We run sushi counters and deli kitchens, and we own and repair our own machines.
We need a countertop machine that portions cooked rice and forms the rice balls for nigiri sushi.

1. At least 4,000 balls an hour at 20 g each. Staff can set the portion from 15 to 25 g.
2. A ball is 50 to 65 mm long and 22 to 30 mm wide. Firmness is adjustable, and our firmest recipe takes 45 N to shape.
3. It holds 5.5 kg of loose warm rice, at about 1.7 litres a kilogram. The rice must not cool and set during slow trade.
4. At least four finished balls stand within reach at the front. If nobody takes them, the machine waits.
5. With everything that belongs to it, the cord stowed, it is at most 420 mm wide, 550 mm deep and 650 mm high. Two people carry it, so at most 30 kg.
6. It runs on 100 V, 50/60 Hz, and draws at most 180 W.
7. Every part that rice passes over or through comes off by hand, without tools, for washing each night. Water, steam and rice must stay away from drives and electrics. Cleaners' hands must find no sharp edges.
8. Removing a lid or cover that opens without tools stops every drive. Lifting one edge of the lid counts as removing it.
9. Our technicians work with hand tools. They must reach the power supply and control electronics without emptying the rice.
10. We and our partners will take 2,400 machines a year. The maker builds small food machines, about ten a day. Its assemblers have hand tools and a bench press, and its deburring drum doesn't take large sheets.

The designer's answer:

**What 4,000 balls an hour asks for**

One ball every 0.9 s. In that time a portion is drawn, parted, moved and pressed, so these jobs must overlap at separate stations. A 20 g ball is 34 cm³ of loose rice, and a full hopper is 5.5 × 1.7 = 9.4 litres. The force cases are 45 N for shaping and an assumed 30 N for each parting tool. The other main load is water, every night.

**Ten pockets on a turning table**

Rice needs walls while it is pressed. A flat belt has none, so it would need a separate mould and a transfer between the two. A turntable with pockets carries, shapes and delivers in one part.

The pockets are 60 x 27 mm on a 102 mm radius. Filling is at the rear and pressing two steps later. After one more step, a fixed cam ring lifts each pocket's loose bottom by 22 mm, level with the table top, and holds it up from 142 to 256 degrees after filling. Eight pockets at 45 degrees would put only two balls in that arc. Ten at 36 degrees put four there. A light sensor watches the fourth ball and pauses the machine.

Lifted straight after the press, a fifth ball would be on offer, but only 63 mm from the press and through an arch 30 mm high, within a finger's reach. So each ball leaves the press sunk in its pocket, and passes under a cover edge 5 mm above the table. A brow on that edge keeps the mouth of the slit 11 mm from the press mould.

The table steps in 0.25 s: up to 240 degrees/s in 0.1 s, or 42 rad/s². With about 1 kg of table and ten loaded pockets the inertia is near 0.014 kg m², so the step takes 0.6 N m. The drive gives 3. A motor directly under the table would be 80 mm long, and the well under the table lies only 56 mm above the counter. The stepper therefore stands 224 mm behind, with a 5:1 toothed belt under the base. Two 6002 bearings carry the shaft. Pressing force goes through the pocket bottom and cam into the base housing, so it doesn't tip the table.

**From a wide hopper to a narrow strip**

The hopper's outlet is 140 mm wide and the strip must enter a 27 mm pocket. One roller pair would crush the grains in a single squeeze. Three pairs close in stages, with 28, 17 and 13 mm between rib tips. The top pair has its own motor and meters the rice. One pinion drives the other two pairs through 61 and 42 teeth, so they start and stop together. The angle turned sets the portion.

Two combs with six tines each part the strip. They travel 20 mm, overlap by 10 mm and pass about 0.8 mm apart. Two meshing crank gears drive them: 2 × 30 N × 10 mm = 0.6 N m, against 1 N m available.

Above the rollers, two agitators loosen the rice. A 30 W motor gives 4 N m at the upper one. Their paddles stand in alternate planes, because the two turn at different speeds and their circles overlap by 1 mm.

**A press that gives way**

A rigid crank is dangerous near the end of its stroke: 1.2 N m on a 12 mm throw, 10 degrees before dead centre, makes 1.2 / (0.012 × 0.174) = 575 N. So the crank moves a yoke, and two springs pass the force on. Each is squeezed from 98 to 64 mm at about 1.06 N/mm, which makes 72 N together. Rod friction may take up to 24 N of that and leaves 48 N for the rice. A press blocked from the top reaches 72 + 24 × 2.1 = 122 N. The stroke's depth sets the firmness.

**Wet side and dry side**

The top deck is moulded in one piece with a closed chute. The lower hopper hangs in it, and condensate drains into the roller bay. A stainless wall separates this bay from the gears. Lip seals close the roller and agitator shafts, and shutters on the combs cover their slots.

Gears on the agitators would go into the wash with them. Instead, each agitator ends in a flat tang that drops into a slotted shaft in the chute's wall. The motor parks with both slots upright, and the whole hopper lifts out. Rollers pull off hexagon shafts. Thumb nuts hold the roller plates, thumb screws the press mould and a large knob the table. A 40 W mat under the sloping floor warms the rice, and the upper hopper has a hollow wall.

**Materials and processes at 2,400 a year**

Housings and food parts repeat often enough for moulds: ABS for the body, polypropylene, polyethylene and acetal where rice passes. This asks for 3 mm housing walls, draft, and leaning faces where mould halves meet.

Base, side frames, tray and guard are laser-cut galvanised steel. The food wall is 430 stainless, because the front cover's magnets must hold on it. Two aluminium gear plates have their bearing seats machined in one set-up each, which keeps the gear centres true. Light gears are moulded acetal, and the pinions are hobbed C45 steel. Base plate, rear panel and belt guard are too large for the drum, so a mill breaks their exposed edges.

Gearmotors with built-in drivers, the stepper, bearings, seals, belt, screen, power supply and sensors are bought.

**Power, wiring and guards**

The 24 V supply gives 6.5 A. Motors take about 3 A, the warmer 1.7 A and the rest about 0.3 A: 5 A, or 120 W. The warmer is held off while the motors draw over 4.5 A.

Each motor has one four-core lead to the controller board. No cable crosses a moving joint. The mains switch's two wires are double-insulated and run in clips along the right frame.

Guard switches sense the front cover and the upper hopper. Two magnets at opposite corners of the lid reach the hopper switches through iron rods in the hopper's wall. Any open switch cuts motor power twice, by a relay and by a MOSFET.

The mains switch alone would be a poor emergency stop: its 21 mm rocker lies sunk in the fascia, and a hand in a hurry misses it. So a latching stop button with a 30 mm head stands to the right of the screen, in series with the guard switches. Releasing it doesn't start the machine; that takes a touch on the screen.

**Building and repairing it**

The table spindle, its motor and the nose go on the base plate. The gear unit is built on the bench with its motors, slides and food wall, then stands on two dowels. Belt, guard, frames, fascia, deck and electrical tray follow. The side panels hang in keyholes, and the rear panel locks them. Food parts go in last.

For repair, four screws free the rear panel and expose the supply and board. With the lid rack off too, the side panels slide back from the service windows. Roller bearings are the slow job, because the gear unit must come out.

**Check against the brief**

1. Rate and portion: to be tested. Table step and press stroke take 0.25 + 0.5 = 0.75 s. Combs at 0.63 s and rice feed at about 0.31 s must overlap slightly to fit 0.9 s. A 25 g portion needs more overlap. Depending on how far the rollers compact it, it heaps 4 to 8 mm above its pocket, and the combs stand only 7 mm above the table. So the combs must move up or the pocket bottoms down before release.
2. Ball size: met, about 60 x 27 mm, within 50 to 65 by 22 to 30. Force: not shown, 48 N on paper against 45 N. This margin is thin and rests on clean guide rods and the springs' nominal rate. The force must be measured at the mould, and stiffer springs fitted if it falls short.
3. Hopper: met, about 9.7 litres against 9.4. Keeping the rice warm: to be tested.
4. Waiting balls: met, four on offer. A fifth waits sunk in its pocket.
5. Size: met, 357 mm wide with the lid rack and 373 mm with the cord coiled in it; 480 mm deep over the rear screw heads, or 494 mm with the cord; 584 mm high. The limits are 420, 550 and 650 mm. Mass: met against 30 kg, planned at 25 kg. Adding up the pieces gives nearer 27 kg, so the first machine is weighed.
6. Power: 138 W in normal work at 87% supply efficiency. At the supply's full 156 W output the draw is 179 W, so the peak is to be tested.
7. Washing: met for every part that guides the rice. The deck's chute, the roller shafts, the press arm with its hood, the base housing and the stainless wall stay on and are wiped. Sealing is to be tested, above all at the press arm's slot, whose hood is open below. If water gets in there, the arm needs a shutter like the combs'. So is the feel of the edges.
8. Guards: the lid, the upper hopper and the front cover are sensed, but a timely stop isn't shown. The lid's release point is to be tested, since mild steel keeps some magnetism, and so is the run-down of the drives, which have no brakes. The front cover's one switch is at its right; if the left edge, by the press, opens a hand's width before it trips, a second switch must go there.
9. Access: met, behind four screws in the rear panel, with the hoppers left in place.
10. Volume: suited to moulding, but 35 moulds are a heavy start. Not costed. Ten a day isn't shown until assembly is timed, and the upper hopper's hot-plate weld must be bought in or equipped for.

Two more weak spots remain. The table's front is open for picking, and its rim can push with 3 / 0.134 = 22 N at rated torque and 37 N at the 5 N m peak. This stays open: a step needs only 0.6 N m, so the drive's torque limit must come down and the push be measured.

Soft 25 g balls must be tried under the cover's low edge, as they may stand too high. Such a portion heaps up to 8 mm above its pocket and the edge leaves 5 mm, so even the softest pressing must take off more than 3 mm, or the edge scrapes the ball. The shortest press stroke has to be set for this.

design.py (build123d, millimetres) builds the pieces and their assembly, and ends with product, the parts list, where each made piece names the folder of its shop programs. Its other words: bodies: what moves as one, the first standing still; joins: how the copies of a body hold; joints: a tree, each at 0 in the pose drawn; loops: pins that close a linkage; couples: gears, screws, belts and cables; followers: pushed along until they touch; cables: drawn only; order: each copy with the way it comes from, and how far; show: about six seconds of the product at work; along: threaded on before the wire is fixed; carries: the load of its use; yearly: how many are made in a year; spec: the ratings, loads, sizes and flows of such a product; drives: what moves each axis; tools: tool points with their payload. Part 1 of 4:

FILE: design.py
"""Countertop nigiri rice ball robot: hopper, two agitators, three roller pairs, two combs, a press and a ten-pocket turntable.

x runs to the right, y to the rear, z up; the origin lies on the counter under the turntable's axis.
Housings, frame sheets and fixed food parts are built about that origin, everything else about its own axis.
"""
import functools
import math

from build123d import *


# ---------------------------------------------------------------- body
WALL = 3
INSIDE_R, ROOT_R = WALL / 2, 1  # inside corners of the mouldings, and roots of their bosses and ribs
SHUT_OFF = 4  # lean of the faces on which the two halves of a mould meet
HALF = 160
NOSE_FRONT, REAR = -146, 331
SPLIT_Y = 110  # front mouldings end, side panels begin
BASE_Z, BASE_T = 22, 3
FLOOR_Z = BASE_Z + BASE_T
NOSE_Z, WELL_Z, WELL_R = 76, 56, 127
SEAM_Z, DECK_Z, RIM_Z, TOP_Z = 463, 482, 570, 584
FACE_HALF, FACE_BOW, FACE_CORNER = 149, 15, 12  # bowed front and its corner facets
DECK_STEP = 1.2  # by which the deck's rear corners stand back

# lid and upper hopper
LID_HALF, LID_FRONT, LID_BOW, LID_R_FRONT, LID_R_REAR = 170, -31, 13, 44, 25
LID_BORDER, LID_SINK, LID_TAB_Y, LID_RELIEF, LID_EDGE_R = 17, 2.5, -46, 43, 1.5
LID_LIP = 3.5  # depth to which the lid's lip enters the hopper
HOPPER_ROWS = [  # z, half width, front, rear, front radius, rear radius
    (DECK_Z, 156.5, 33, 327, 22, 17), (496, 159.5, 17, 327.5, 28, 18), (510, 162.5, 1, 328, 33, 19), (524, 165.5, -14, 328.5, 38, 21),
    (538, 167.5, -24.5, 329, 41, 22), (552, 168.5, -28.5, 329.5, 42, 23), (RIM_Z - WALL, 169, -30, 330, 43, 24)]
MOUTH_HALF, MOUTH_FRONT, MOUTH_REAR, MOUTH_KNEE_Z = 152, 2, 303, 550
GRIP_Z, GRIP_HALF = 546, 74
HOPPER_SPIGOT_L, NECK_WELD_Z = 8, DECK_Z + 4.5
# Magnets at opposite corners of the lid work two guard switches in the deck, through iron rods in the hopper's wall
# (over 2 mT there, 0.15 without the hopper): whichever edge of the lid is lifted, one of them lets go
HOPPER_SWITCHES, LID_MAGNETS = [(-92, 315), (120, 53)], [(-92, 315), (120, -11)]
LID_MAGNET_D, LID_MAGNET_L, LID_MAGNET_Z, FLUX_ROD_D, FLUX_ROD_L, FLUX_ROD_Z = 12, 8, RIM_Z + 0.5, 8, 83, DECK_Z + 1.7
FLUX_KNEE_Z, FLUX_BEND, FLUX_BEND_R = 497, 50, 12  # the front rod is cranked, and follows the hopper's flare

# fascia and front cover
FASCIA_ROWS = [(300, 67), (331, 10), (350, 9), (SEAM_Z, 27)]  # z, y of the front's middle
SCREEN_Y, SCREEN_Z, SCREEN_LEAN = 26, 397, 9
SCREEN_W, SCREEN_H, GLASS_W, GLASS_H = 115, 76, 92, 40
SCREEN_BODY, SCREEN_SCREWS = (94, 60, 26), (106, 40)
SWITCH_X, SWITCH_Y, SWITCH_Z = 123.5, 33, 335
STOP_X, STOP_Z, STOP_WALL, STOP_DEPTH = 104, 406, 2.8, 24  # stop button: place, wall between its two flat seats, depth behind the front
DIMPLE_X, DIMPLE_ZS = 124, (368, 444)
FASCIA_POSTS, POST_Y, HEX_SPACER_L = (338, 453), 62, 50  # heights of the fixing spacers, where they begin and their length
COVER_ROWS = [(NOSE_Z - 1, 2), (160, 2), (198, 23), (300, 43)]
PANEL_ROWS = [(145, -1), (155, -1), (194, 20), (302, 42)]
ARCH_Z, ARCH_IN, ARCH_OUT, LEG_X, LEG_Z = 150, 72, 132, 62, 124
SLOT_X, SLOT_W, SLOT_Z0, SLOT_Z1, RIB_Y = 140, 8, 166, 233, 99.5
COVER_MAGNETS = [(-120, 279), (120, 279), (120, 240)]  # the last one works the guard switch
SOLE_Y, SOLE_SPLAY, LUG_YS, LUG_PLAY = 19.5, 8, (76, 102), 0.8  # the cover stands on two soles, whose edges splay from here and meet the nose's lugs
BAND_Z, BAND_SINK = 265, 2.5  # sunken band along the side panels
RACK_Y0, RACK_Y1, RACK_GAP, RACK_T, RACK_SCREW_Z, RACK_SCREWS = 114, 252, 22.5, 1.5, 280, (168, 198)

# ---------------------------------------------------------------- turntable
TABLE_Z, TABLE_R, TABLE_FLANGE_R, TABLE_FOOT_Z = 120, 134, 137.5, 77.5
POCKETS, POCKET_R, POCKET_L, POCKET_W, POCKET_FOOT_Z = 10, 102, 60, 27, 83
PITCH = 360 / POCKETS
GUIDE_FOOT_Z, GUIDE_R, CAM_NOTCH = 62, 123, 11  # pocket walls and skirts run on down beside the cam ring, out to this radius
KNOB_R, DISH_R, DISH_Z, KNOB_ANGLE = 54, 34, 104, 126
HUB_Z, HUB_TOP_Z, TABLE_SHAFT_D, TABLE_PIN_Z, KNOB_INSERT_L = 78, 88, 15, 80.5, 12
LIFT, CAM_LOW_Z = 22, 60
CAM_RISE, CAM_FALL = (110, 142), (256, 285)  # degrees from the filling station
CAM_PEGS = [(0, -110, 6), (0, 110, 4)]  # x, y, diameter; the smaller one stands in a slot
NOSE_BOSS_R, NOSE_BOSS_Z, NOSE_SCREWS = 29, 70, [(sx * 70, sy * 35) for sx in (-1, 1) for sy in (-1, 1)]

# ---------------------------------------------------------------- frame
SHEET = 2
FRAME_X, FRAME_Y0, FRAME_Y1 = 150, SPLIT_Y + SHEET, 293
FLANGE_X, TRAY_SCREW_X = 141, 132  # screw lines in the side frames' flanges
BAY_HALF, BAY_Y, WALL_TOP_Z = 97, 140, 302
WALL_SCREW_ZS, DECK_SCREW_YS, FOOT_SCREW_YS, TRAY_SCREW_ZS = (125, 262), (135, 270), (135, 270), (250, 428)
PANEL_SCREWS = [(y, z) for y in (128, 250) for z in (70, 180, 420)]
PANEL_SLIDE, PANEL_SHOULDER_D, PANEL_HEAD_D = 8, 5.5, 8.5  # DIN 923 M4 screws in keyholes
REAR_HALF, REAR_T = 140.5, 1
REAR_TOP_SCREW, REAR_LOW_SCREW = (105, 434), (116, 34)
TROUGH_HALF, TROUGH_FRONT, TROUGH_REAR = 86, 75, 281  # inside of the lower hopper at its rim
DECK_SINK_HALF, DECK_SINK_FRONT, DECK_SINK_REAR = 117, 60, 296
CHUTE_HALF, CHUTE_KNEE_Z, CHUTE_FOOT_HALF, CHUTE_FOOT_Z = 100.5, 341, 75.5, 302  # inside of the deck's chute
CHUTE_MOUTH_HALF, CHUTE_STEP_Z = 108.5, 456  # its mouth overhangs the bosses of the agitator drive, so that a slide can form them

BEND_R = 2
CLINCH_M4, CLINCH_M6 = 5.4, 8.7  # holes for self-clinching nuts
DRIVER_HOLE = 9  # lets an M4 screw's head and its driver through
FEET = [(sx * 128, y) for sx in (-1, 1) for y in (-15, 303)]
GUARD_HALF, GUARD_Y0, GUARD_Y1, GUARD_Z, GUARD_T = 83, -76, 262, 4, 1  # belt guard under the base
GUARD_SCREWS = [(sx * 95, y) for sx in (-1, 1) for y in (-55, 240)]

# ---------------------------------------------------------------- table drive
BELT_PITCH, BELT_W, BELT_Z, PULLEY_TEETH = 5, 9, 8.5, (80, 16)  # HTD 700-5M-9
STEPPER_Y, NEMA23_HOLES, NEMA23_PILOT = 224.2, 47.14, 38.1  # NEMA 23 face
HOUSING_TOP_Z, HOUSING_FLANGE, HOUSING_SPIGOT, HOUSING_SCREW_R = 62, 6, 38, 26
PULLEY_SEAT_D, PULLEY_SEAT_Z, KEY_W, KEY_L = 12, 12.5, 4, 10  # DIN 6885 A 4 x 4 x 10

# ---------------------------------------------------------------- rollers and their gear unit
CHANNEL_Y0, CHANNEL_Y1, CHANNEL_TOP_Z, CHANNEL_FOOT_Z = 76, 128, 300, 133
ROLLER_AXES = {"top": (50, 255), "middle": (30.5, 198), "bottom": (21, 155)}  # x, z of the right roller
ROLLER_SIZES = {"top": (66, 72, 18), "middle": (38, 44, 12), "bottom": (22, 29, 8)}  # root and tip diameter, ribs
ROLLER_TEETH = {name: round(2 * x) for name, (x, _) in ROLLER_AXES.items()}  # module 1: each pair meshes directly
ROLLER_PLAY, HEX_AF, SHAFT_Y0, SHAFT_D, SEAL_SEAT_D, GEAR_SEAT_D, TAIL_D = 0.4, 13, 81, 10, 12, 9.97, 8
ROLLER_SPOKES, FRONT_PLATE_DEPTH = 6, 20
FRONT_PLATE_Y, FRONT_PLATE_T, PLATE_GAP, REAR_PLATE_T = BAY_Y + SHEET, 12, 30, 10
GAP_Y = FRONT_PLATE_Y + FRONT_PLATE_T
REAR_PLATE_Y = GAP_Y + PLATE_GAP
MOTOR_Y = REAR_PLATE_Y + REAR_PLATE_T
BEARING_D, BEARING_W, SEAL_D = 25.98, 8, 22  # N7 seat of a 6000 bearing, 12 x 22 lip seal
TAIL_BEARING_D, TAIL_BEARING_W, TAIL_FLOAT, TAIL_WAY_D = 22.02, 7, 0.3, 18  # G7 seat of a 608 bearing, which floats in it
GEAR_W, GEAR_YS, END_PLAY, DRIVE_PIN_Y = 8, {"top": 163, "middle": 173, "bottom": 163}, 0.2, GAP_Y + 1.7
PINION_TEETH, PINION_BACKLASH, PINION_Y, PINION_W, PINION_L, SET_SCREW_Y = 24, 0.06, 162.5, 19, 28.5, 186.5
MOTOR_FLANGE, MOTOR_FLANGE_T, MOTOR_HOLES, MOTOR_PILOT, MOTOR_SHAFT_D, MOTOR_SHAFT_L = 60, 6, 49.5, 28, 8, 32
UPPER_MOTOR_ANGLE, PLATE_MOTOR_TURNS = -63, (0, -10, 0, 0)  # the second flange is turned, so that its screws miss the bearings
SPACERS, SPIGOT_D, SPIGOT_L, POST_D = [(0, 296), (-78, 204), (76, 147)], 8, 4, 12
LOCATING_PIN, LOCATING_PIN_D = (68, 190), 8
BEAM_Y, BEAM_Z, SENSOR_D = 122, 295, 5  # the barrel sensors are M5 x 0.5
PLATE_LEG_X, LEG_PIN_X, LEG_PIN_D = 75, 82.5, 4

# ---------------------------------------------------------------- combs and press
ROD_D, ROD_L, ROD_Y, POST_FRONT_Y, SLIDER_BORE, SLIDE_BUSH_D = 6, 170, 153, 144, 6.2, 8
CRANK_X, CRANK_Z, CRANK_TEETH, COMB_THROW, CRANK_PIN_D = 25, 97, 50, 10, 6
COMB_ROD_HALF, COMB_ROD_L, COMB_POST_X, SLIDER_ENDS, SLIDER_EYE_L, BUSH_SEAT_L = 20, 225, 106, (-13, 61), 20, 6.5
COMB_X, COMB_Z, COMB_T, TINE_PITCH, TINE_L = CRANK_X + COMB_THROW, 127, 4, 8, 18
TONGUE_X, TONGUE_W, TONGUE_KEY, SOCKET_L = 24, 16, (4, 1.7), 18  # a rebate in the tongue's upper outer edge keys each comb to its side
SHUTTER_HALF, SHUTTER_Y, SHUTTER_LAP = 33, BAY_Y - 0.7, 4.5  # each comb's shutter covers its slot in the food wall over the whole stroke
COMB_STOP_Y, COMB_STOP_T = CHANNEL_Y1 + WALL + ROLLER_PLAY, 2.2  # a stop behind the rear roller plate keeps each comb in its slider
PRESS_X, PRESS_Z, PRESS_THROW, PRESS_ROD_HALF, PRESS_POST_ZS = -117, 230, 12, 23, (142, 296)
CARRIAGE_Y, CARRIAGE_Z0, CARRIAGE_Z1, YOKE_ENDS = FRONT_PLATE_Y + 0.5, 177, 285, (2, 40)
YOKE_RIB_DEPTH, YOKE_RIB_HALF, YOKE_RIB_R = 14, 16, 8  # the rib under the yoke's slot hangs between the two springs
SPRING_WIRE, SPRING_D, SPRING_COILS, SPRING_FREE = 1.2, 9.6, 29, 98
SPRING_L = PRESS_Z + PRESS_THROW + YOKE_ENDS[0] - CARRIAGE_Z0 - SHEET - 1
ARM_SPACER_ZS, ARM_SPACER_L, ARM_SPACER_D, ARM_SPIGOT_D, ARM_Z, ARM_W, ARM_T = (196, 222), 50, 10, 6, 158, 20, 4
ARM_Y = CARRIAGE_Y - ARM_SPACER_L
MOULD_H, MOULD_PLAY, MOULD_SCREW_HALF, MOULD_PEG_HALF, MOULD_PEG_D = 29, 2.4, 12, 21, 4
PRESS_ANGLE = 90 + 2 * PITCH  # two stations after filling
HOOD_Z0, HOOD_Z1, HOOD_HALF, HOOD_DEPTH, HOOD_SCREW_HALF = 166, 248, 16.5, 29, 8
BALL_SENSOR_AT, BALL_SENSOR_HOLES = (113, TABLE_Z + 8), 25.4  # looks through the right arch at the fourth waiting ball

# ---------------------------------------------------------------- agitators
AGITATOR_MODULE, UPPER_TEETH, LOWER_TEETH = 1.5, 60, 48
LOWER_AXIS, AGITATOR_RISE, FLOOR_SLOPE, FLOOR_GAP = (117, 358), 42, 38, 51  # y, z; degrees; degrees; from the upper axis
OUTLET_HALF, OUTLET_Z, FUNNEL_Z, TROUGH_DRAFT, HOPPER_PLAY = 70, CHANNEL_TOP_Z + 0.5, 333, 0.6, 0.5
RETAINER_X = TROUGH_HALF - WALL - 0.1  # its inner face at the rim
AGITATOR_HALF, ROD_PITCH, BUSH_D, FLOW_COMB_Y, BUSH_SEAT_D = 79, 28, 17, 147, 17.2
CORE_ENDS, CORE_HOLE_D, TANG_W, TANG_L = (-90, 98), 4, 6, 8
JOINT_ENDS, JOINT_D, JOINT_SLOT_W, JOINT_SLOT_L = (91, 133), 18, 7, 8.5  # the slotted shafts in the chute's wall take the cores' tangs
JOINT_SEAL_X, JOINT_SEAL_D, JOINT_BEARING_D = 103, 26, 18.99  # 18 x 26 lip seal, N7 seat of an F6800 bearing
DRIVE_X, DRIVE_T, DRIVE_SCREWS, DRIVE_PEGS, DRIVE_PEG_D = 108, 10, [(112, 398), (218, 420), (165, 352)], [(140, 385), (215, 390)], 4
AGITATOR_GEAR_X, AGITATOR_HUB_L = DRIVE_X + DRIVE_T + 1.5, 11
GEAR_PIN_D, GEAR_PIN_L, GEAR_PIN_X = 3, 24, AGITATOR_GEAR_X + 4
WARMER_Y, WARMER_SIZE, WARMER_LAP, CHUTE_FLOOR = 222, (140, 88), 8, WALL + SHEET + 0.05  # the chute's floor lies so far under the hopper's inside

# ---------------------------------------------------------------- electrics
TRAY_HALF, TRAY_Z0, TRAY_Z1, TRAY_Y = 138, 232, 456, FRAME_Y1 + SHEET
GROMMETS = [(side * 110, z) for side in (-1, 1) for z in (335, 400)]
SUPPLY_SIZE, SUPPLY_AT, SUPPLY_SCREWS = (159, 97, 30), (0, 402), (-39, 39)
BOARD_W, BOARD_H, BOARD_T, BOARD_Z, BOARD_HOLE_INSET = 150, 90, 1.6, 285, 5
BOARD_Y = FRAME_Y1 + 8
FUSE_H, CABLE_CLIP_YS = 32, (140, 235)
CORD_D, CORD_AT, FUSE_AT, FILTER_AT, EARTH_AT = 6.5, (-104, 280), (-48, 300), (40, 300), (-10, 272)

# ---------------------------------------------------------------- drawing aids
ADD, CUT, KEEP = Mode.ADD, Mode.SUBTRACT, Mode.INTERSECT
UP = (Align.CENTER, Align.CENTER, Align.MIN)


def level(z):
    """The plane at height z: x, y; it faces up."""
    return Plane.XY.offset(z)


def facing(y):
    """The plane at depth y: x, z; it faces the front."""
    return Plane.XZ.offset(-y)


def beside(x):
    """The plane at x: y, z; it faces right."""
    return Plane.YZ.offset(x)


def tan(degrees):
    return math.tan(math.radians(degrees))


def polar(radius, degrees):
    return radius * math.cos(math.radians(degrees)), radius * math.sin(math.radians(degrees))


def round_corners(sketch, corners):
    """Rounds the open sketch's corners (x, y, radius)."""
    for x, y, radius in corners:
        fillet(sketch.vertices().sort_by_distance((x, y, 0))[0], radius)


def outline(*points):
    """A polygon; a third number rounds that corner."""
    area = sum(a[0] * b[1] - b[0] * a[1] for a, b in zip(points, points[1:] + points[:1]))
    with BuildSketch() as sketch:
        Polygon(*[p[:2] for p in (points if area > 0 else points[::-1])], align=None)
        round_corners(sketch, [p for p in points if len(p) > 2 and p[2] > 0])
    return sketch.face()


def mirrored(*points):
    """The polygon of a right half and its mirror image."""
    return outline(*points, *[(-p[0], *p[1:]) for p in points[::-1] if p[0] != 0])


def oblong(u0, u1, v0, v1, radius=0):
    return outline((u0, v0, radius), (u1, v0, radius), (u1, v1, radius), (u0, v1, radius))


def stadium(length, width):
    with BuildSketch() as sketch:
        SlotOverall(length, width)
    return sketch.face()


def discs(d, places=((0, 0),)):
    """A pattern of holes or pins."""
    with BuildSketch() as sketch:
        with Locations(*places):
            Circle(d / 2)
    return sketch.sketch


def profile(*points):
    """A (radius, z) half section, to be revolved round the z axis."""
    return Plane.XZ * outline(*points)


def bowed(front, *points):
    """A plan whose front is an arc through (0, front) and whose right half runs through the points to the rear."""
    left = [(-p[0], *p[1:]) for p in points[::-1]]
    with BuildSketch() as sketch:
        with BuildLine():
            ThreePointArc(left[-1][:2], (0, front), points[0][:2])
            Polyline(*[p[:2] for p in (*points, *left)])
        make_face()
        round_corners(sketch, [p for p in (*points, *left) if len(p) > 2 and p[2] > 0])
    return sketch.face()


def blend(*sections):
    """The solid through (plane, face) sections."""
    with BuildPart() as part:
        loft([plane * face for plane, face in sections], ruled=True)
    return part.solid()


def prism(plane, face, depth, draft=0):
    """The face drawn out from its plane, narrowing by the draft."""
    with BuildPart() as part:
        extrude(plane * face, depth, taper=draft)
    return part.solid()


def waisted(face, below, above, draft=1):
    """The face drawn out both ways from z = 0, narrowing away from it."""
    return [prism(level(0), face, -below, draft), prism(level(0), face, above, draft)]


def peg(plane, at, d, height, draft=0):
    """A round peg that stands on the plane (or hangs from it) and narrows by the draft."""
    stand = Plane(plane.from_local_coords(at), plane.x_dir, plane.z_dir * math.copysign(1, height))
    with BuildPart(stand) as part:
        if draft:
            Cone(d / 2, d / 2 - abs(height) * tan(draft), abs(height), align=UP)
        else:
            Cylinder(d / 2, abs(height), align=UP)
    return part.solid()


def block(x0, x1, y0, y1, z0, z1):
    with BuildPart(Plane(((x0 + x1) / 2, (y0 + y1) / 2, (z0 + z1) / 2))) as part:
        Box(abs(x1 - x0), abs(y1 - y0), abs(z1 - z0))
    return part.solid()


def turned(*points):
    """The (radius, z) profile swept round the z axis."""
    with BuildPart() as part:
        revolve(profile(*points))
    return part.solid()


def both(solid):
    """The solid and its twin on the left."""
    return [solid, solid.mirror(Plane.YZ)]


def around(solid, count, start=0):
    return [solid.rotate(Axis.Z, start + 360 * k / count) for k in range(count)]


def round_new(builder, radius=INSIDE_R, where=lambda edge: True):
    """Rounds the edges along which the last body met the part."""
    fillet(builder.edges(Select.NEW).filter_by(where), radius)


def round_near(builder, radius, *points):
    """Rounds the edge nearest to each point, and those that run on smoothly from it."""
    fillet([builder.edges().sort_by_distance(point)[0] for point in points], radius)


def strip(t, radius, *points):
    """Section of a bent sheet along its middle line; radius is that inside the bends."""
    ways = [(Vector(*b) - Vector(*a)).normalized() for a, b in zip(points, points[1:])]
    left, right = [], []
    for point, before, after in zip(points, ways[:1] + ways, ways + ways[-1:]):
        normal = Vector(-before.Y - after.Y, before.X + after.X).normalized()
        reach = normal * (t / 2 / normal.dot(Vector(-after.Y, after.X)))
        turn = before.cross(after).Z
        radii = (0, 0) if abs(turn) < 1e-6 else (radius, radius + t) if turn > 0 else (radius + t, radius)
        left.append((point[0] + reach.X, point[1] + reach.Y, radii[0]))
        right.append((point[0] - reach.X, point[1] - reach.Y, radii[1]))
    return outline(*left, *right[::-1])


def hexagon(across_flats):
    return outline(*[polar(across_flats / math.sqrt(3), 60 * k) for k in range(6)])


def gear_outline(module, teeth, backlash):
    """Involute teeth of 20 degrees; the first points along x."""
    pitch = module * teeth / 2
    base, root, tip = pitch * math.cos(math.radians(20)), pitch - 1.25 * module, pitch + module
    involute = lambda r: math.degrees(math.tan(math.acos(base / r)) - math.acos(base / r))
    half = lambda r: 90 / teeth - math.degrees(backlash / 2 / pitch) + involute(pitch) - involute(max(r, base))
    start, edges = max(root, base), []
    for k in range(teeth):
        spot = lambda r, side, turn=0: polar(r, 360 * (k + turn) / teeth + side * half(r))
        for side in (-1, 1):
            edges.append(Edge.make_three_point_arc(spot(start, side), spot(pitch, side), spot(tip, side)))
            if base > root:
                edges.append(Edge.make_line(spot(root, side), spot(base, side)))
        edges += [Edge.make_line(spot(tip, -1), spot(tip, 1)), Edge.make_line(spot(root, 1), spot(root, -1, 1))]
    face = Face(Wire(edges))
    return face if face.normal_at().Z > 0 else -face


def step_from(start, distance, degrees):
    return tuple(a + b for a, b in zip(start, polar(distance, degrees)))


def between(a, reach_a, b, reach_b):
    """The point at these distances from a and b that lies to the right."""
    span = math.dist(a, b)
    turn = math.degrees(math.acos((reach_a ** 2 + span ** 2 - reach_b ** 2) / (2 * reach_a * span)))
    return max(step_from(a, reach_a, math.degrees(math.atan2(b[1] - a[1], b[0] - a[0])) + way * turn) for way in (-1, 1))


def meshing(centre, teeth, angle, other, other_teeth):
    """The angle of the other gear's first tooth, when this gear's stands at angle."""
    line = math.degrees(math.atan2(other[1] - centre[1], other[0] - centre[0]))
    return line + 180 + 180 / other_teeth + (line - angle) * teeth / other_teeth


def pair(u, v):
    return [(-u, v), (u, v)]


def square(centre, side, turn=0):
    return [step_from(centre, side / math.sqrt(2), turn + 45 + 90 * k) for k in range(4)]


# ---------------------------------------------------------------- places worked out from the sizes
ROLLERS = [(name, (side * x, z)) for name, (x, z) in ROLLER_AXES.items() for side in (-1, 1)]
ROLLER_PLACES = [at for _, at in ROLLERS]
PINION_REACH = {name: (teeth + PINION_TEETH) / 2 for name, teeth in ROLLER_TEETH.items()}
# The top pair has a motor of its own and meters the rice, 34 cm3 a ball; the middle pair has room for 38 and the bottom pair for 29.
UPPER_MOTOR = step_from(ROLLER_AXES["top"], PINION_REACH["top"], UPPER_MOTOR_ANGLE)
LOWER_MOTOR = pair(*between(ROLLER_AXES["middle"], PINION_REACH["middle"], ROLLER_AXES["bottom"], PINION_REACH["bottom"]))[0]
COMB_MOTOR = (CRANK_X + (CRANK_TEETH + PINION_TEETH) / 2, CRANK_Z)
PLATE_MOTORS = [UPPER_MOTOR, LOWER_MOTOR, COMB_MOTOR, (PRESS_X, PRESS_Z)]
PLATE_TAPS = [at for motor, turn in zip(PLATE_MOTORS, PLATE_MOTOR_TURNS) for at in square(motor, MOTOR_HOLES, turn)]
LEG_SCREWS, LEG_PINS = (pair(x, REAR_PLATE_Y + REAR_PLATE_T / 2) for x in (PLATE_LEG_X, LEG_PIN_X))
COMB_POSTS = [(x, CRANK_Z + side * COMB_ROD_HALF) for x in (-COMB_POST_X, COMB_POST_X) for side in (-1, 1)]
PRESS_POSTS = [(PRESS_X + side * PRESS_ROD_HALF, z) for z in PRESS_POST_ZS for side in (-1, 1)]
HOME_SENSORS = [(-COMB_X, CRANK_Z), (PRESS_X, CARRIAGE_Z0 + 1)]
UPPER_AXIS = step_from(LOWER_AXIS, AGITATOR_MODULE * (UPPER_TEETH + LOWER_TEETH) / 2, AGITATOR_RISE)
AGITATOR_MOTOR = step_from(UPPER_AXIS, AGITATOR_MODULE * UPPER_TEETH, FLOOR_SLOPE - 90)
AGITATOR_AXES, DRIVE_TAPS = [UPPER_AXIS, LOWER_AXIS], square(AGITATOR_MOTOR, MOTOR_HOLES, FLOOR_SLOPE)
MOULD_SCREWS, MOULD_PEGS = ([polar(POCKET_R + side * half, PRESS_ANGLE) for side in (-1, 1)] for half in (MOULD_SCREW_HALF, MOULD_PEG_HALF))
HOOD_SCREWS = [(PRESS_X + side * HOOD_SCREW_HALF, HOOD_Z1 + 7) for side in (-1, 1)]
HOUSING_SCREWS = [polar(HOUSING_SCREW_R, 45 + 90 * k) for k in range(4)]
BOARD_HOLES = [(sx * (BOARD_W / 2 - BOARD_HOLE_INSET), sy * (BOARD_H / 2 - BOARD_HOLE_INSET)) for sx in (-1, 1) for sy in (-1, 1)]
FILTER_SCREWS = [(FILTER_AT[0] + side * 30, FILTER_AT[1]) for side in (-1, 1)]
FUSE_SCREWS = [(FUSE_AT[0], FUSE_AT[1] + side * 14) for side in (-1, 1)]


# ================================================================ housings
# Each *_form(inset) is a housing's outer shape moved in by inset; the housing is the form less the form one wall further in.
def lid_plan(inset):
    return bowed(LID_FRONT + inset, (LID_HALF - inset, LID_FRONT + LID_BOW + inset, LID_R_FRONT - inset), (LID_HALF - inset, REAR - inset, LID_R_REAR - inset))


def mouth_plan(inset):
    return bowed(MOUTH_FRONT + inset, (MOUTH_HALF - inset, MOUTH_FRONT + 8 + inset, 30 - inset), (MOUTH_HALF - inset, MOUTH_REAR - inset, 24 - inset))


@functools.cache
def lid_form(inset):
    with BuildSketch() as plan:
        add(lid_plan(inset))
        add(mirrored((42 - 0.6 * inset, LID_TAB_Y + inset, 9 - inset), (58 - 0.6 * inset, LID_TAB_Y + 24 + inset)))
        round_corners(plan, [(side * 53, LID_FRONT + 1 + inset, 6 + inset) for side in (-1, 1)])
    with BuildSketch() as panel:  # the sunken panel, which runs out through the rear border
        add(lid_plan(LID_BORDER - 1 - inset))
        add(oblong(-LID_RELIEF - 1 - inset, LID_RELIEF + 1 + inset, REAR - 40, REAR + 10))
    with BuildPart() as form:
        extrude(level(RIM_Z - inset) * plan.face(), TOP_Z - RIM_Z, taper=2)
        fillet(form.edges().group_by(Axis.Z)[-1], 3.5 - inset)
        if not inset:
            fillet(form.edges().group_by(Axis.Z)[0], LID_EDGE_R)
        extrude(level(TOP_Z - inset + 0.5) * panel.face(), -LID_SINK - 0.5, taper=35, mode=CUT)
    return form.solid()


def lid_relief():
    """The finger relief in the rear skirt."""
    return prism(facing(REAR + 2), mirrored((LID_RELIEF + 11, RIM_Z - 1), (LID_RELIEF, TOP_Z - LID_SINK - WALL - 0.2)), 8)


def make_lid():
    under = TOP_Z - LID_SINK - WALL
    with BuildPart() as lid:
        add(lid_form(0))
        add(lid_form(WALL), mode=CUT)
        add(lid_relief(), mode=CUT)
        with BuildPart():  # lip that centres it in the hopper
            extrude(level(under + 1) * mouth_plan(1.5), RIM_Z - LID_LIP - under - 1, taper=1)
            extrude(level(RIM_Z - LID_LIP) * mouth_plan(3.4), under + 1 - RIM_Z + LID_LIP, taper=1, mode=CUT)
        for at in LID_MAGNETS:
            with BuildPart():
                add(peg(level(under + 2.6), at, LID_MAGNET_D + 4.4, LID_MAGNET_Z - under - 2.6, 1))
                add(peg(level(LID_MAGNET_Z), at, LID_MAGNET_D - 1.5, TOP_Z - LID_MAGNET_Z, 1), mode=CUT)
        extrude(level(LID_MAGNET_Z) * discs(LID_MAGNET_D - 0.08, LID_MAGNETS), LID_MAGNET_L, mode=CUT)
    return lid.part


@functools.cache
def hopper_form(inset):
    sections = []
    for (z, half, front, rear, r_front, r_rear), lean in zip(HOPPER_ROWS, (1.5, 1.5, 1.5, 1.35, 1.1, 1, 1)):
        front += inset * lean
        sections.append((level(z + 0.3 * inset), bowed(front, (half - inset, front + LID_BOW, r_front - inset), (half - inset, rear - inset, r_rear - inset))))
    grip = [(level(z), mirrored((GRIP_HALF + spread + inset, y - 24), (GRIP_HALF + inset, y + inset, 3 + inset))) for z, y, spread in ((486, 20, 12), (GRIP_Z + inset, -9, 16))]
    with BuildPart() as form:
        loft([plane * face for plane, face in sections])
        if not inset:
            fillet(form.faces().sort_by(Axis.Z)[0].edges(), 4)
        add(blend(*grip), mode=CUT)
        if inset:
            split(bisect_by=level(DECK_Z + inset))
    return form.solid()


def spigot_plan(inset):
    """Inside of the spigot that enters the lower hopper."""
    half, front, rear = RETAINER_X - 0.4 - WALL - inset, TROUGH_FRONT + 4 + inset, TROUGH_REAR - 4 - inset
    return bowed(front, (half, front + 0.5, 12 - inset), (half, rear, 12 - inset))


def hopper_spigot(out):
    return prism(level(NECK_WELD_Z), spigot_plan(-out), DECK_Z - HOPPER_SPIGOT_L - NECK_WELD_Z, 1)


def make_hopper_shell():
    """Outer wall of the insulated upper hopper, with the sunken grip."""
    with BuildPart() as shell:
        add(hopper_form(0))
        add(hopper_form(WALL), mode=CUT)
        add(hopper_spigot(WALL))  # the liner's neck is welded onto its upper end
        add(hopper_spigot(0), mode=CUT)
        for at in HOPPER_SWITCHES:  # sockets of the iron rods
            add(peg(level(DECK_Z + 1), at, FLUX_ROD_D + 5, 7, 2))
            add(peg(level(DECK_Z + 8), at, FLUX_ROD_D + 0.5, FLUX_ROD_Z - DECK_Z - 8, 1), mode=CUT)
    return shell.part


@functools.cache
def liner_form(out):
    drop = out * 0.45
    return blend((level(DECK_Z + 8 - drop), spigot_plan(-out)), (level(MOUTH_KNEE_Z - drop), mouth_plan(0.6 - out)), (level(RIM_Z + 1 - out), mouth_plan(-out)))


def make_hopper_liner():
    """Rim, funnel and neck of the upper hopper."""
    with BuildPart() as liner:
        extrude(level(RIM_Z - WALL) * lid_plan(1.2), WALL, taper=2)
        fillet(liner.edges().group_by(Axis.Z)[-1], 2)
        add(liner_form(WALL))
        extrude(level(NECK_WELD_Z) * spigot_plan(-WALL), DECK_Z + 8 - 0.45 * WALL - NECK_WELD_Z)
        for at in LID_MAGNETS:  # sockets of the iron rods
            add(peg(level(RIM_Z - 1), at, FLUX_ROD_D + 4.6, -8, 2))
            add(peg(level(RIM_Z - 9), at, FLUX_ROD_D + 0.5, 6.5, 1), mode=CUT)
        add(liner_form(0), mode=CUT)
        extrude(level(DECK_Z + 8) * spigot_plan(0), NECK_WELD_Z - DECK_Z - 8, mode=CUT)
    return liner.part


FLUX_OFFSET = HOPPER_SWITCHES[1][1] - LID_MAGNETS[1][1]
FLUX_CORNERS = [(0, 0, 0), (0, 0, FLUX_KNEE_Z - FLUX_ROD_Z), (0, -FLUX_OFFSET, FLUX_KNEE_Z - FLUX_ROD_Z + FLUX_OFFSET / tan(FLUX_BEND)), (0, -FLUX_OFFSET, FLUX_ROD_L)]


def make_front_flux_rod():
    with BuildPart() as rod:
        with BuildLine() as path:
            FilletPolyline(*FLUX_CORNERS, radius=FLUX_BEND_R)
        sweep(discs(FLUX_ROD_D), path.wire())
    return rod.part


@functools.cache
def deck_form(inset):
    front = FASCIA_ROWS[-1][1] + inset
    plan = bowed(front, (FACE_HALF - 0.4 * inset, front + FACE_BOW, 6 - inset), (HALF - inset, front + FACE_BOW + FACE_CORNER - 0.6 * inset, 6 - inset), (HALF - inset, REAR - DECK_STEP - inset, 16 - inset))
    sink = oblong(-DECK_SINK_HALF - inset, DECK_SINK_HALF + inset, DECK_SINK_FRONT - inset, DECK_SINK_REAR + inset, 8 + inset)
    edge_r = INSIDE_R if inset else 2
    with BuildPart() as form:
        extrude(level(SEAM_Z - inset) * plan, DECK_Z - SEAM_Z, taper=2)
        fillet(form.edges().group_by(Axis.Z)[-1], edge_r)
        with BuildPart():  # a band stands proud over the rear panel
            low, high, rear = SEAM_Z - inset, DECK_Z - inset, REAR - inset
            extrude(beside(-HALF) * outline((rear - 7, low), (rear, low), (rear - (high - low) * tan(2), high, edge_r), (rear - 7, high)), 2 * HALF)
            extrude(level(low) * mirrored((REAR_HALF + 9 - inset, rear - 7), (REAR_HALF + 1 - inset, rear + 1)), high - low, taper=2, mode=KEEP)
        with BuildPart(mode=CUT) as seat:  # of the lower hopper's flange
            extrude(level(DECK_Z - inset + 1) * sink, -WALL - 1.3, taper=3)
            fillet(seat.edges().group_by(Axis.Z)[0], INSIDE_R)
        if inset:
            round_new(form)
    return form.solid()


@functools.cache
def chute_form(out):
    """The closed chute in which the lower hopper hangs: it parts the rice from motors and wiring, and drains into the roller bay."""
    lean = lambda z: (DECK_Z - z) * tan(TROUGH_DRAFT) - out
    gap, top, low, knee = WALL + HOPPER_PLAY, DECK_Z + 1 - 1.7 * out, CHUTE_FOOT_Z, 161 + 0.6 * out
    rear = TROUGH_REAR + gap - 1 + out
    side = outline((TROUGH_FRONT - gap + lean(top), top), (TROUGH_FRONT - gap + lean(low), low), (CHANNEL_Y1 + 5 + 1.4 * out, low), (knee, floor_z(knee, CHUTE_FLOOR + out), 24 + out),
                   (rear, floor_z(rear, CHUTE_FLOOR + out), 22 + out), (rear + 1, top))
    step = CHUTE_STEP_Z - 0.55 * out
    front = mirrored((CHUTE_MOUTH_HALF - lean(top + 1), top + 1), (CHUTE_MOUTH_HALF - lean(step + 5), step + 5, 2 + out), (CHUTE_HALF - lean(step), step, 2 + WALL - out),
                     (CHUTE_HALF - lean(CHUTE_KNEE_Z), CHUTE_KNEE_Z - 0.3 * out, 4 + out), (CHUTE_FOOT_HALF - 0.6 + 1.17 * out, low - 1))
    with BuildPart() as form:
        extrude(beside(-120) * side, 240)
        extrude(facing(300) * front, 260, mode=KEEP)
        round_new(form, INSIDE_R + out / 2, lambda edge: low + 0.1 < edge.center().Z < top - 0.1)
    return form.solid()


def warmer_window():
    """The warmer plate is sealed over this window in the chute's floor."""
    half, reach = WARMER_SIZE[0] / 2 - WARMER_LAP, polar(WARMER_SIZE[1] / 2 - WARMER_LAP, FLOOR_SLOPE)[0]
    return prism(level(340), oblong(-half - 0.5, half + 0.5, WARMER_Y - reach - 0.5, WARMER_Y + reach + 1, 4), 70, 1)


DECK_SCREWS = [(s * FLANGE_X, y) for s in (-1, 1) for y in DECK_SCREW_YS]


def make_top_deck():
    with BuildPart() as deck:
        add(deck_form(0))
        add(deck_form(WALL), mode=CUT)
        add(chute_form(WALL))
        round_new(deck)
        wall, high = beside(CHUTE_HALF + 0.5), DRIVE_X - CHUTE_HALF - 0.5
        for at in AGITATOR_AXES:  # seats of the lip seals
            add(peg(wall, at, JOINT_SEAL_D + 6, high, 2))
            round_new(deck, ROOT_R)
            extrude(beside(JOINT_SEAL_X) * discs(JOINT_SEAL_D, [at]), high, mode=CUT)
            add([peg(beside(DRIVE_X), at, JOINT_SEAL_D + 1, -0.5, 45), peg(beside(JOINT_SEAL_X), at, JOINT_D + 0.8, -WALL - 2, 1)], mode=CUT)
        add([peg(wall, at, 10.4, high, 1.5) for at in DRIVE_SCREWS] + [peg(wall, at, DRIVE_PEG_D + 0.08, high + 3, 0.55) for at in DRIVE_PEGS])  # carry the drive plate
        round_new(deck, ROOT_R)
        extrude(beside(DRIVE_X) * discs(5, DRIVE_SCREWS), -6.5, mode=CUT)
        add([chute_form(0), warmer_window()], mode=CUT)
        for at in DECK_SCREWS:  # screw wells
            add(peg(level(DECK_Z - 2), at, 15.5, SEAM_Z - DECK_Z + 2, 1.5))
            round_new(deck, ROOT_R)
            add(peg(level(DECK_Z), at, 10.5, SEAM_Z + WALL - DECK_Z, 1.5), mode=CUT)
            extrude(level(SEAM_Z) * discs(4.8, [at]), WALL, mode=CUT)
        extrude(level(DECK_Z) * discs(8.1, HOPPER_SWITCHES), -WALL, mode=CUT)
    return deck.part


def face_plan(front, inset, half=HALF):
    """Plan of the fascia and front cover: a bowed front, corner facets, and sides with draft."""
    corner = front + FACE_BOW + FACE_CORNER - 0.6 * inset
    side = lambda y: half - inset - (SPLIT_Y - y) * tan(0.8)
    return bowed(front, (FACE_HALF - 0.4 * inset, front + FACE_BOW, 6 - inset), (side(corner), corner, 6 - inset), (side(SPLIT_Y + 8), SPLIT_Y + 8))


def screen_plane(behind=0):
    return Plane((0, SCREEN_Y, SCREEN_Z), (1, 0, 0), (0, -1, tan(SCREEN_LEAN))).offset(-behind)


def stop_plane(behind=0):
    """Flat seat of the stop button, square to the leaning, bowed front and sunk 0.25 in it."""
    y = FASCIA_ROWS[2][1] + (STOP_Z - FASCIA_ROWS[2][0]) * tan(SCREEN_LEAN) + FACE_BOW * (STOP_X / FACE_HALF) ** 2
    slope = 2 * FACE_BOW * STOP_X / FACE_HALF ** 2
    return Plane((STOP_X, y + 0.25, STOP_Z), (1, slope, 0), (slope, -1, tan(SCREEN_LEAN))).offset(-behind)


def fascia_trim(inset):
    """Between the fascia's lower and upper edge, which both have draft."""
    i, rear = inset, SPLIT_Y - 0.3 + inset
    return prism(beside(-200), outline((0, 304 + i), (rear, 302.5 + i), (rear, SEAM_Z - 0.1 + i), (0, SEAM_Z - 1.2 + i)), 400)


@functools.cache
def fascia_form(inset):
    i, room = inset, inset == WALL
    rows = [(z + up * i, y + back * i) for (z, y), (up, back) in zip(FASCIA_ROWS, ((0, 2.1), (0.6, 1), (-1.2, 0.95), (0, 1)))]
    scoop = [(facing(y), outline((x - i, z0 - i, 4), (HALF + 12, z0 - i), (HALF + 12, z1 + i), (x - i, z1 + i, 4))) for y, x, z0, z1 in ((8, 134, 349, 443), (88 + 0.5 * i, 153, 366, 435), (98 + 0.5 * i, 161, 370, 432))]
    pocket = [(facing(y), oblong(SWITCH_X - w - i, SWITCH_X + w + i, 310, z + i, 1.5 + i)) for y, w, z in ((5, 12.5, 347), (SWITCH_Y + i, 10.5, 346.2))]
    recess = [(screen_plane(d + i), oblong(-w - 0.6 * i, w + 0.6 * i, -h - 0.6 * i, h + 1 + 0.6 * i, 2 + i)) for d, w, h in ((-12, 78, 52), (0, 70.5, 43))]
    notch = outline((0, 290), (0, 345 + i), (22 + i, 344 + i, INSIDE_R + i), (23 + i, 328 + 0.6 * i, i), (60 + 0.3 * i, 309 + i), (SPLIT_Y + 9, 308 + i), (SPLIT_Y + 9, 290))
    with BuildPart() as form:
        loft([level(z) * face_plan(y, i) for z, y in rows], ruled=True)
        add(fascia_trim(i), mode=KEEP)
        for hollows in (both(blend(*scoop)), blend(*recess)):
            add(hollows, mode=CUT)
            if room:
                round_new(form)
        if not i:
            fillet(form.faces().sort_by_distance(screen_plane().origin)[0].edges(), INSIDE_R)
        with BuildPart(mode=CUT) as hand_room:  # over the front cover
            extrude(beside(-100) * notch, 200)
            extrude(level(280) * mirrored((92 + i, -1), (88 + i, SPLIT_Y + 10)), 80, mode=KEEP)
            if not i:
                round_new(hand_room, where=lambda edge: edge.center().Z > 300 and 1 < edge.center().Y < SPLIT_Y)
        if room:
            round_near(form, ROOT_R / 2, (0, 12, 347.5))  # the narrow groove behind the lip under the screen
            round_near(form, ROOT_R, (-93, 90, 306), (93, 90, 306))
        with BuildPart(mode=CUT) as pockets:  # the right one takes the mains switch
            add(both(blend(*pocket)))
            if not i:
                fillet(pockets.edges().group_by(Axis.Y)[-1], ROOT_R / 2)
        if room:
            knee = rows[1][0]
            beside_notch, under_pocket, at_side = [(94, 43, 320), (102, 20, knee)], [(109, 29, 329), (SWITCH_X, 36, 326), (137, 31, 330)], [(152, 33, knee)]
            for corners in (beside_notch, under_pocket, at_side):
                for side in (1, -1):
                    round_near(form, ROOT_R / 2, *[(side * x, y, z) for x, y, z in corners])
    return form.solid()


def fascia_windows():
    """Screen, its four screws, the mains switch and the stop button."""
    width, height, _ = SCREEN_BODY
    lean = tan(SCREEN_LEAN)
    window = prism(facing(SCREEN_Y + 14), oblong(-width / 2 - 1, width / 2 + 1, SCREEN_Z - height / 2 - 2, SCREEN_Z + height / 2 + 1, 2), 28)
    screws = [peg(facing(SCREEN_Y + 10), (sx * SCREEN_SCREWS[0] / 2, SCREEN_Z + sz * SCREEN_SCREWS[1] / 2 * (1 - lean ** 2 / 2) - 0.25), 4, 20) for sx in (-1, 1) for sz in (-1, 1)]
    switch = prism(facing(SWITCH_Y + 11), oblong(SWITCH_X - 6.55, SWITCH_X + 6.55, SWITCH_Z - 9.7, SWITCH_Z + 9.7), 12, 0.6)
    middle = stop_plane(STOP_WALL / 2).origin
    stop = [peg(facing(middle.Y + 8), (middle.X, middle.Z), 16.6, 16), peg(stop_plane(), (0, 0), 25, 2, -45), peg(stop_plane(STOP_WALL), (0, 0), 23, -2, -45)]  # hole and two seats
    return [window, *screws, switch, *stop]


def fascia_outlet():
    """Takes the foot of the deck's chute."""
    stop = TROUGH_FRONT - 2 * (WALL + HOPPER_PLAY) + (DECK_Z - 312) * tan(TROUGH_DRAFT)
    reach = SPLIT_Y + 1 - stop
    return blend(*[(facing(stop + run), oblong(-half, half, 304 - run * tan(SHUT_OFF), 318)) for run, half in ((0, 85.3), (reach, 85.3 + reach * tan(SHUT_OFF - 1)))])


def fascia_mouth(inset):
    """The open top. Its sides splay by 3 degrees, and so bevel the inner edges of the side walls toward the rear."""
    front, edge_z = FASCIA_ROWS[-1][1] + inset, SEAM_Z - 0.8
    side = lambda y: (HALF - 1 - (SPLIT_Y - y) * tan(SHUT_OFF - 1), y)
    plan = bowed(front, (FACE_HALF - 0.4 * inset, front + FACE_BOW), side(front + FACE_BOW + FACE_CORNER - 0.6 * inset), side(SPLIT_Y + 4))
    with BuildPart() as mouth:
        add([prism(level(edge_z), plan, 10), prism(level(edge_z), plan, -WALL, 45)])
        split(bisect_by=Plane((0, front, SEAM_Z), (1, 0, 0), (0, tan(SHUT_OFF), -1)))
    return mouth.solid()


def make_fascia():
    with BuildPart() as fascia:
        add(fascia_form(0))
        add(fascia_form(WALL), mode=CUT)
        with BuildPart():  # four bosses for the fixing spacers
            for z in FASCIA_POSTS:
                add(both(peg(facing(15), (FLANGE_X, z), 10.4, 15 - POST_Y, 1)))
            add(fascia_form(WALL - 1), mode=KEEP)
        round_new(fascia, ROOT_R, lambda edge: edge.center().Z > SCREEN_Z)
        with BuildPart(mode=CUT):
            for z in FASCIA_POSTS:
                add(both(peg(facing(POST_Y), (FLANGE_X, z), 5, 6.5)) + both(peg(facing(POST_Y - 6.5), (FLANGE_X, z), 5, 40, 0.65)))
            add(fascia_form(WALL - 0.5), mode=KEEP)
        add(fascia_windows() + [fascia_outlet(), fascia_mouth(WALL + 0.5)], mode=CUT)
        for z in DIMPLE_ZS:
            y = FASCIA_ROWS[2][1] + (z - FASCIA_ROWS[2][0]) * tan(SCREEN_LEAN) + FACE_BOW * (DIMPLE_X / FACE_HALF) ** 2
            dimple = turned((0, -9), (6, -9, 5.5), (6, 9, 5.5), (0, 9))
            add(both(dimple.rotate(Axis.X, -SCREEN_LEAN).translate((DIMPLE_X + 0.7, y - 4.6, z))), mode=CUT)
    return fascia.part


def cover_trim(inset, front_z, rear_z):
    """Between the front cover's lower edge and its sloping roof."""
    i, rear = inset, SPLIT_Y - 0.3 + inset
    return prism(beside(-200), outline((-20, NOSE_Z + 1.3 + i), (rear, NOSE_Z + i), (rear, rear_z - i), (-20, front_z - i)), 400)


@functools.cache
def cover_form(inset):
    i, room = inset, inset == WALL
    slope = (1, 1, 1.05, 1)
    panel = [(level(z + 0.2 * i), bowed(y + i * k, (68 - 0.4 * i, y + i * k + 1.5, WALL * room), (78 - i, y + 10.5 + 0.6 * i), (79 - i, SPLIT_Y + 8))) for (z, y), k in zip(PANEL_ROWS, slope)]
    along_walls = lambda edge: edge.center().Y < SPLIT_Y
    with BuildPart() as form:
        loft([level(z + 0.2 * i * (z > NOSE_Z)) * face_plan(y + i * k, i, HALF - 1) for (z, y), k in zip(COVER_ROWS, slope)], ruled=True)
        add(cover_trim(i, 283, 299), mode=KEEP)
        if room:
            round_new(form, 2, along_walls)
        with BuildPart() as middle:  # raised middle panel
            add(blend(*panel))
            add(cover_trim(i, 295, 300), mode=KEEP)
            if room:
                round_new(middle, where=along_walls)
        with BuildPart(mode=CUT) as hollow:  # round the knob; its wall keeps fingers out
            extrude(level(60) * discs(2 * (LEG_X + 0.8 + i), [(0, -9)]), 100)
            extrude(beside(-80) * outline((-80, 50), (80, 50), (80, ARCH_Z + i), (-80, ARCH_Z + 3 + i)), 160, mode=KEEP)
            fillet(hollow.faces().sort_by(Axis.Z)[-1].edges(), INSIDE_R + i)
        if room:
            round_near(form, ROOT_R, (0, 2, ARCH_Z + 4.5))
    return form.solid()


def arch_plan(grow):
    """An arch on the right, through which the ball sensor looks; on the left, in front of the press, a slit too low for a finger."""
    g, half = grow, TABLE_FLANGE_R + 2 + grow
    return outline((-half, 60), (half, 60), (half, LEG_Z + g, 1), (ARCH_OUT + g, LEG_Z + g), (ARCH_OUT + g, ARCH_Z + g, 4 + g), (ARCH_IN - g, ARCH_Z + g, 4 + g), (ARCH_IN - g, LEG_Z + 2 * g), (-half, LEG_Z + 2 * g, 1))


def cover_windows():
    """The opening over the table with its arch, and the two upright slots."""
    slot = oblong(SLOT_X - SLOT_W / 2, SLOT_X + SLOT_W / 2, SLOT_Z0, SLOT_Z1, 1)
    return [prism(facing(-12), arch_plan(0.6), -76, 0.8)] + both(prism(facing(4), slot, -50, 0.6))


def cover_notch():
    """Room for the roller plates in the roof."""
    splay = (SPLIT_Y + 1 - 66) * tan(SHUT_OFF)
    return blend(*[(facing(y), oblong(-83 - more, 83 + more, 280, 306 + more)) for y, more in ((66, 0), (SPLIT_Y + 1, splay))])


def sole_x(y):
    """Inner edge of the front cover's right sole."""
    return TABLE_FLANGE_R + 2.2 + (y - SOLE_Y) * tan(SOLE_SPLAY)


def cover_mouth():
    """The open underside between the two soles."""
    half_high = lambda y: 5 + y * tan(SHUT_OFF)
    return blend(*[(facing(y), oblong(-sole_x(y), sole_x(y), NOSE_Z + 3 - half_high(y), NOSE_Z + 3 + half_high(y))) for y in (-10, SPLIT_Y + 1)])

def make_front_cover():
    rim = 2.5
    with BuildPart() as cover:
        add(cover_form(0))
        slot = prism(facing(52), oblong(SLOT_X - SLOT_W / 2 - rim, SLOT_X + SLOT_W / 2 + rim, SLOT_Z0 - rim, SLOT_Z1 + rim, 2), 48, 0.8)
        arch = prism(facing(20), oblong(ARCH_IN - rim - 0.6, ARCH_OUT + rim + 0.6, LEG_Z + 1, ARCH_Z + rim + 0.6, 5), 22, 1)
        blind = prism(facing(-10), oblong(-ARCH_OUT, -ARCH_IN - 2, LEG_Z + 4, ARCH_Z, 4), -40, 0.8)  # the left arch is closed, and its bead is a brow over the slit
        for bead, proud in ((slot, 1.2), (arch, 4)):  # beads round the slots and arches
            with BuildPart():
                add(both(bead))
                add(blind, mode=CUT)
                loft([level(z) * face_plan(y - proud, 0) for z, y in COVER_ROWS], ruled=True, mode=KEEP)
        add(both(prism(beside(HALF - 2), oblong(RIB_Y - 3.5, RIB_Y + 3.5, 143, 243, 2), 4.5, 20)))  # finger ribs
        round_new(cover, ROOT_R)
        add(cover_form(WALL), mode=CUT)
        extrude(facing(66) * oblong(-76, 76, 296.2, 305, 1), WALL, taper=3)  # tab under the fascia
        round_new(cover, where=lambda edge: edge.length > 100)
        with BuildPart():  # tubes for the magnets
            for at in COVER_MAGNETS:
                add(peg(facing(30), at, 14.8, 30 - SPLIT_Y + 0.3, 0.55))
            add(cover_form(WALL - 1), mode=KEEP)
        round_new(cover, ROOT_R)
        with BuildPart(mode=CUT):
            for at in COVER_MAGNETS:
                add([peg(facing(SPLIT_Y), at, 10.1, WALL), peg(facing(SPLIT_Y - WALL), at, 9.4, 80, 0.6)])
            add(cover_form(WALL - 0.5), mode=KEEP)
        add(cover_windows() + [cover_notch(), cover_mouth()], mode=CUT)
    return cover.part


def nose_plan(radii, half, inset):
    """Round front through polar radii at steps of 15 degrees, and straight sides."""
    right = [polar(r - 1.1 * inset, -90 + 15 * k) for k, r in enumerate(radii)] + [(half - inset, 28)]
    with BuildSketch() as sketch:
        with BuildLine():
            Spline(*[(-x, y) for x, y in right[:0:-1]], *right)
            Polyline(right[-1], (half - inset, BAY_Y + 10), (inset - half, BAY_Y + 10), (inset - half, 28))
        make_face()
    return sketch.face()


@functools.cache
def nose_form(inset):
    i = inset
    foot, top = (-NOSE_FRONT, 150, 162, 172.5, 173, 164.5, HALF), (143, 143, 143, 143, 143, 144.5, 149)
    rear = mirrored((200, -200), (200, SPLIT_Y - 0.3 - i), (BAY_HALF - 0.5 - i, SPLIT_Y - 0.3 - i, INSIDE_R + i), (BAY_HALF - 0.5 - i, BAY_Y - 0.3 - i, 5 - i))
    well = turned((NOSE_BOSS_R + 2 - i, WELL_Z - i, INSIDE_R + i), (WELL_R - 1 + i, WELL_Z - i, 3 + i), (WELL_R + i, NOSE_Z + 1), (0, NOSE_Z + 1), (0, NOSE_BOSS_Z - i), (NOSE_BOSS_R - i, NOSE_BOSS_Z - i, INSIDE_R + WALL - i))
    with BuildPart() as form:
        loft([level(BASE_Z - i) * nose_plan(foot, HALF, i), level(BASE_Z + 7) * nose_plan(foot, HALF - 0.1, i + 0.2), level(NOSE_Z - i) * nose_plan(top, HALF - 1 - i / 4, i * 0.75)], ruled=True)
        extrude(level(BASE_Z - 4) * rear, 70, taper=0.6, mode=KEEP)
        if i == WALL:
            corners = [form.edges().sort_by_distance((side * HALF, SPLIT_Y, z))[0] for side in (-1, 1) for z in (BASE_Z + 2, WELL_Z)]
            fillet(form.faces().sort_by(Axis.Z)[-1].edges() + corners, INSIDE_R)
        add(well, mode=CUT)
        round_new(form, 2 + WALL - i)
    return form.solid()


def nose_rear_notch():
    """The rear wall stands on the base plate."""
    return prism(level(BASE_Z - 1), oblong(-FRAME_X - 1, FRAME_X + 1, SPLIT_Y - 6, BAY_Y + 2), BASE_T + 1.5, 5)


def make_base_nose():
    with BuildPart() as nose:
        add(nose_form(0))
        add(nose_form(WALL), mode=CUT)
        add(nose_rear_notch(), mode=CUT)
        extrude(level(NOSE_BOSS_Z) * discs(21.5), -WALL, mode=CUT)
        for at in NOSE_SCREWS:
            add(peg(level(WELL_Z - 2), at, 10, FLOOR_Z - WELL_Z + 2, 1))
            round_new(nose, ROOT_R)
            add([peg(level(FLOOR_Z), at, 5, 6.5), peg(level(FLOOR_Z + 6.5), at, 5, WELL_Z - WALL - FLOOR_Z - 6.5, 0.8)], mode=CUT)
        for x, y, d in CAM_PEGS:
            add(peg(level(WELL_Z), (x, y), d, WALL, 3))
        lug = outline(*[(sole_x(y) - LUG_PLAY - back, y, 1) for back, ys in ((0, LUG_YS), (WALL, LUG_YS[::-1])) for y in ys])
        add(both(prism(level(NOSE_Z), lug, WALL, 5)))  # lugs that centre the front cover
    return nose.part


def side_trim():
    """All that lies outboard of a side panel's rim."""
    return prism(level(-100), outline((FRAME_X + 0.2, 0), (300, 0), (300, 450), (REAR_HALF + 0.5, 450), (REAR_HALF + 0.5, REAR - 5), (FRAME_X + 0.2, REAR - 14)), 700)


@functools.cache
def side_form(inset):
    i = inset
    with BuildSketch() as band:
        with BuildLine():
            Polyline((100, 305 + i), (100, BAND_Z - i), (REAR + 9, BAND_Z - i), (REAR + 9, 328 + i))
            ThreePointArc((REAR + 9, 328 + i), (230, 311 + i), (100, 305 + i))
        make_face()
    floor = outline((HALF - BAND_SINK - i, 90), (HALF - BAND_SINK - i, 270), (HALF - BAND_SINK - 4.5 - i, REAR + 12), (HALF + 9, REAR + 12), (HALF + 9, 90))
    pad = [(beside(x - i), oblong(y0 + i, y1 - i, z0 + i, z1 - i, 4 - i)) for x, y0, y1, z0, z1 in ((HALF - 0.5, 262, 315, 157, 208), (HALF + 4, 297, 311, 165, 200))]
    with BuildPart() as form:
        extrude(beside(REAR_HALF - 2) * oblong(SPLIT_Y + i, REAR + 0.1 - i, BASE_Z + i, SEAM_Z - 0.1 - i), HALF - REAR_HALF + 2 - i, taper=1.2)
        fillet(form.edges().filter_by(Axis.Z).group_by(Axis.X)[-1].sort_by(Axis.Y)[-1], 16 - i)
        if i == WALL:
            fillet(form.edges() - form.faces().sort_by(Axis.X)[0].edges() - form.edges().filter_by(Axis.Z).filter_by_position(Axis.Y, REAR - 30, REAR), INSIDE_R)
        with BuildPart(mode=CUT):  # the band deepens round the rear corner
            extrude(beside(HALF + 0.5 - i) * band.face(), -8, taper=25)
            extrude(level(BAND_Z - 10) * floor, 100, mode=KEEP)
        add(blend(*pad))
    return form.solid()


def side_panel(rack):
    with BuildPart() as panel:
        add(side_form(0))
        add(side_form(WALL), mode=CUT)
        add(side_trim(), mode=KEEP)
        extrude(beside(REAR_HALF + 1) * oblong(REAR - WALL + 0.1, REAR - REAR_T - 0.02, FLOOR_Z + 5, SEAM_Z - 8), -6.5, taper=1)  # the rear panel lies on this lip, and so locks the side panel
        for at in PANEL_SCREWS:
            add(peg(beside(HALF - 2), at, 10, FRAME_X - HALF + 2, 2))
            round_new(panel, ROOT_R)
            extrude(beside(FRAME_X) * discs(5, [at]), 7.5, mode=CUT)
        for y in RACK_SCREWS if rack else ():
            add(peg(beside(HALF - BAND_SINK - 2), (y, RACK_SCREW_Z), 10, FRAME_X - HALF + BAND_SINK + 2, 2))
            round_new(panel, ROOT_R)
            extrude(beside(FRAME_X) * discs(4.8, [(y, RACK_SCREW_Z)]), 10, mode=CUT)
        if rack:
            mirror(about=Plane.YZ, mode=Mode.REPLACE)
    return panel.part


def make_right_panel():
    return side_panel(rack=False)


def make_left_panel():
    return side_panel(rack=True)


# ================================================================ turntable
def pocket_bore(out=0):
    return prism(level(TABLE_Z), stadium(POCKET_L + 2 * out, POCKET_W + 2 * out), GUIDE_FOOT_Z - TABLE_Z, 0.55)


def guide_reliefs(top):
    """Below this height a pocket's wall and its bottom's skirt leave room for the cam ring and the nose; the pocket's middle is the origin."""
    spans = ((-CAM_NOTCH / 2, CAM_NOTCH / 2), (GUIDE_R - POCKET_R, POCKET_L))
    splay = 25 * tan(SHUT_OFF - 1)
    return [prism(facing(POCKET_W), outline((x0, top), (x1, top), (x1 + splay, top - 25), (x0 - splay, top - 25)), 2 * POCKET_W) for x0, x1 in spans]


@functools.cache
def table_form(inset):
    i = inset
    return turned((0, TABLE_FOOT_Z - i), (TABLE_R + 0.8 - i, TABLE_FOOT_Z - i), (TABLE_R - i, TABLE_Z - i, 0 if i else 1.5), (KNOB_R + 0.8 + i, TABLE_Z - i), (KNOB_R + 0.2 + i, HUB_TOP_Z - i, 2 + i), (0, HUB_TOP_Z - i))
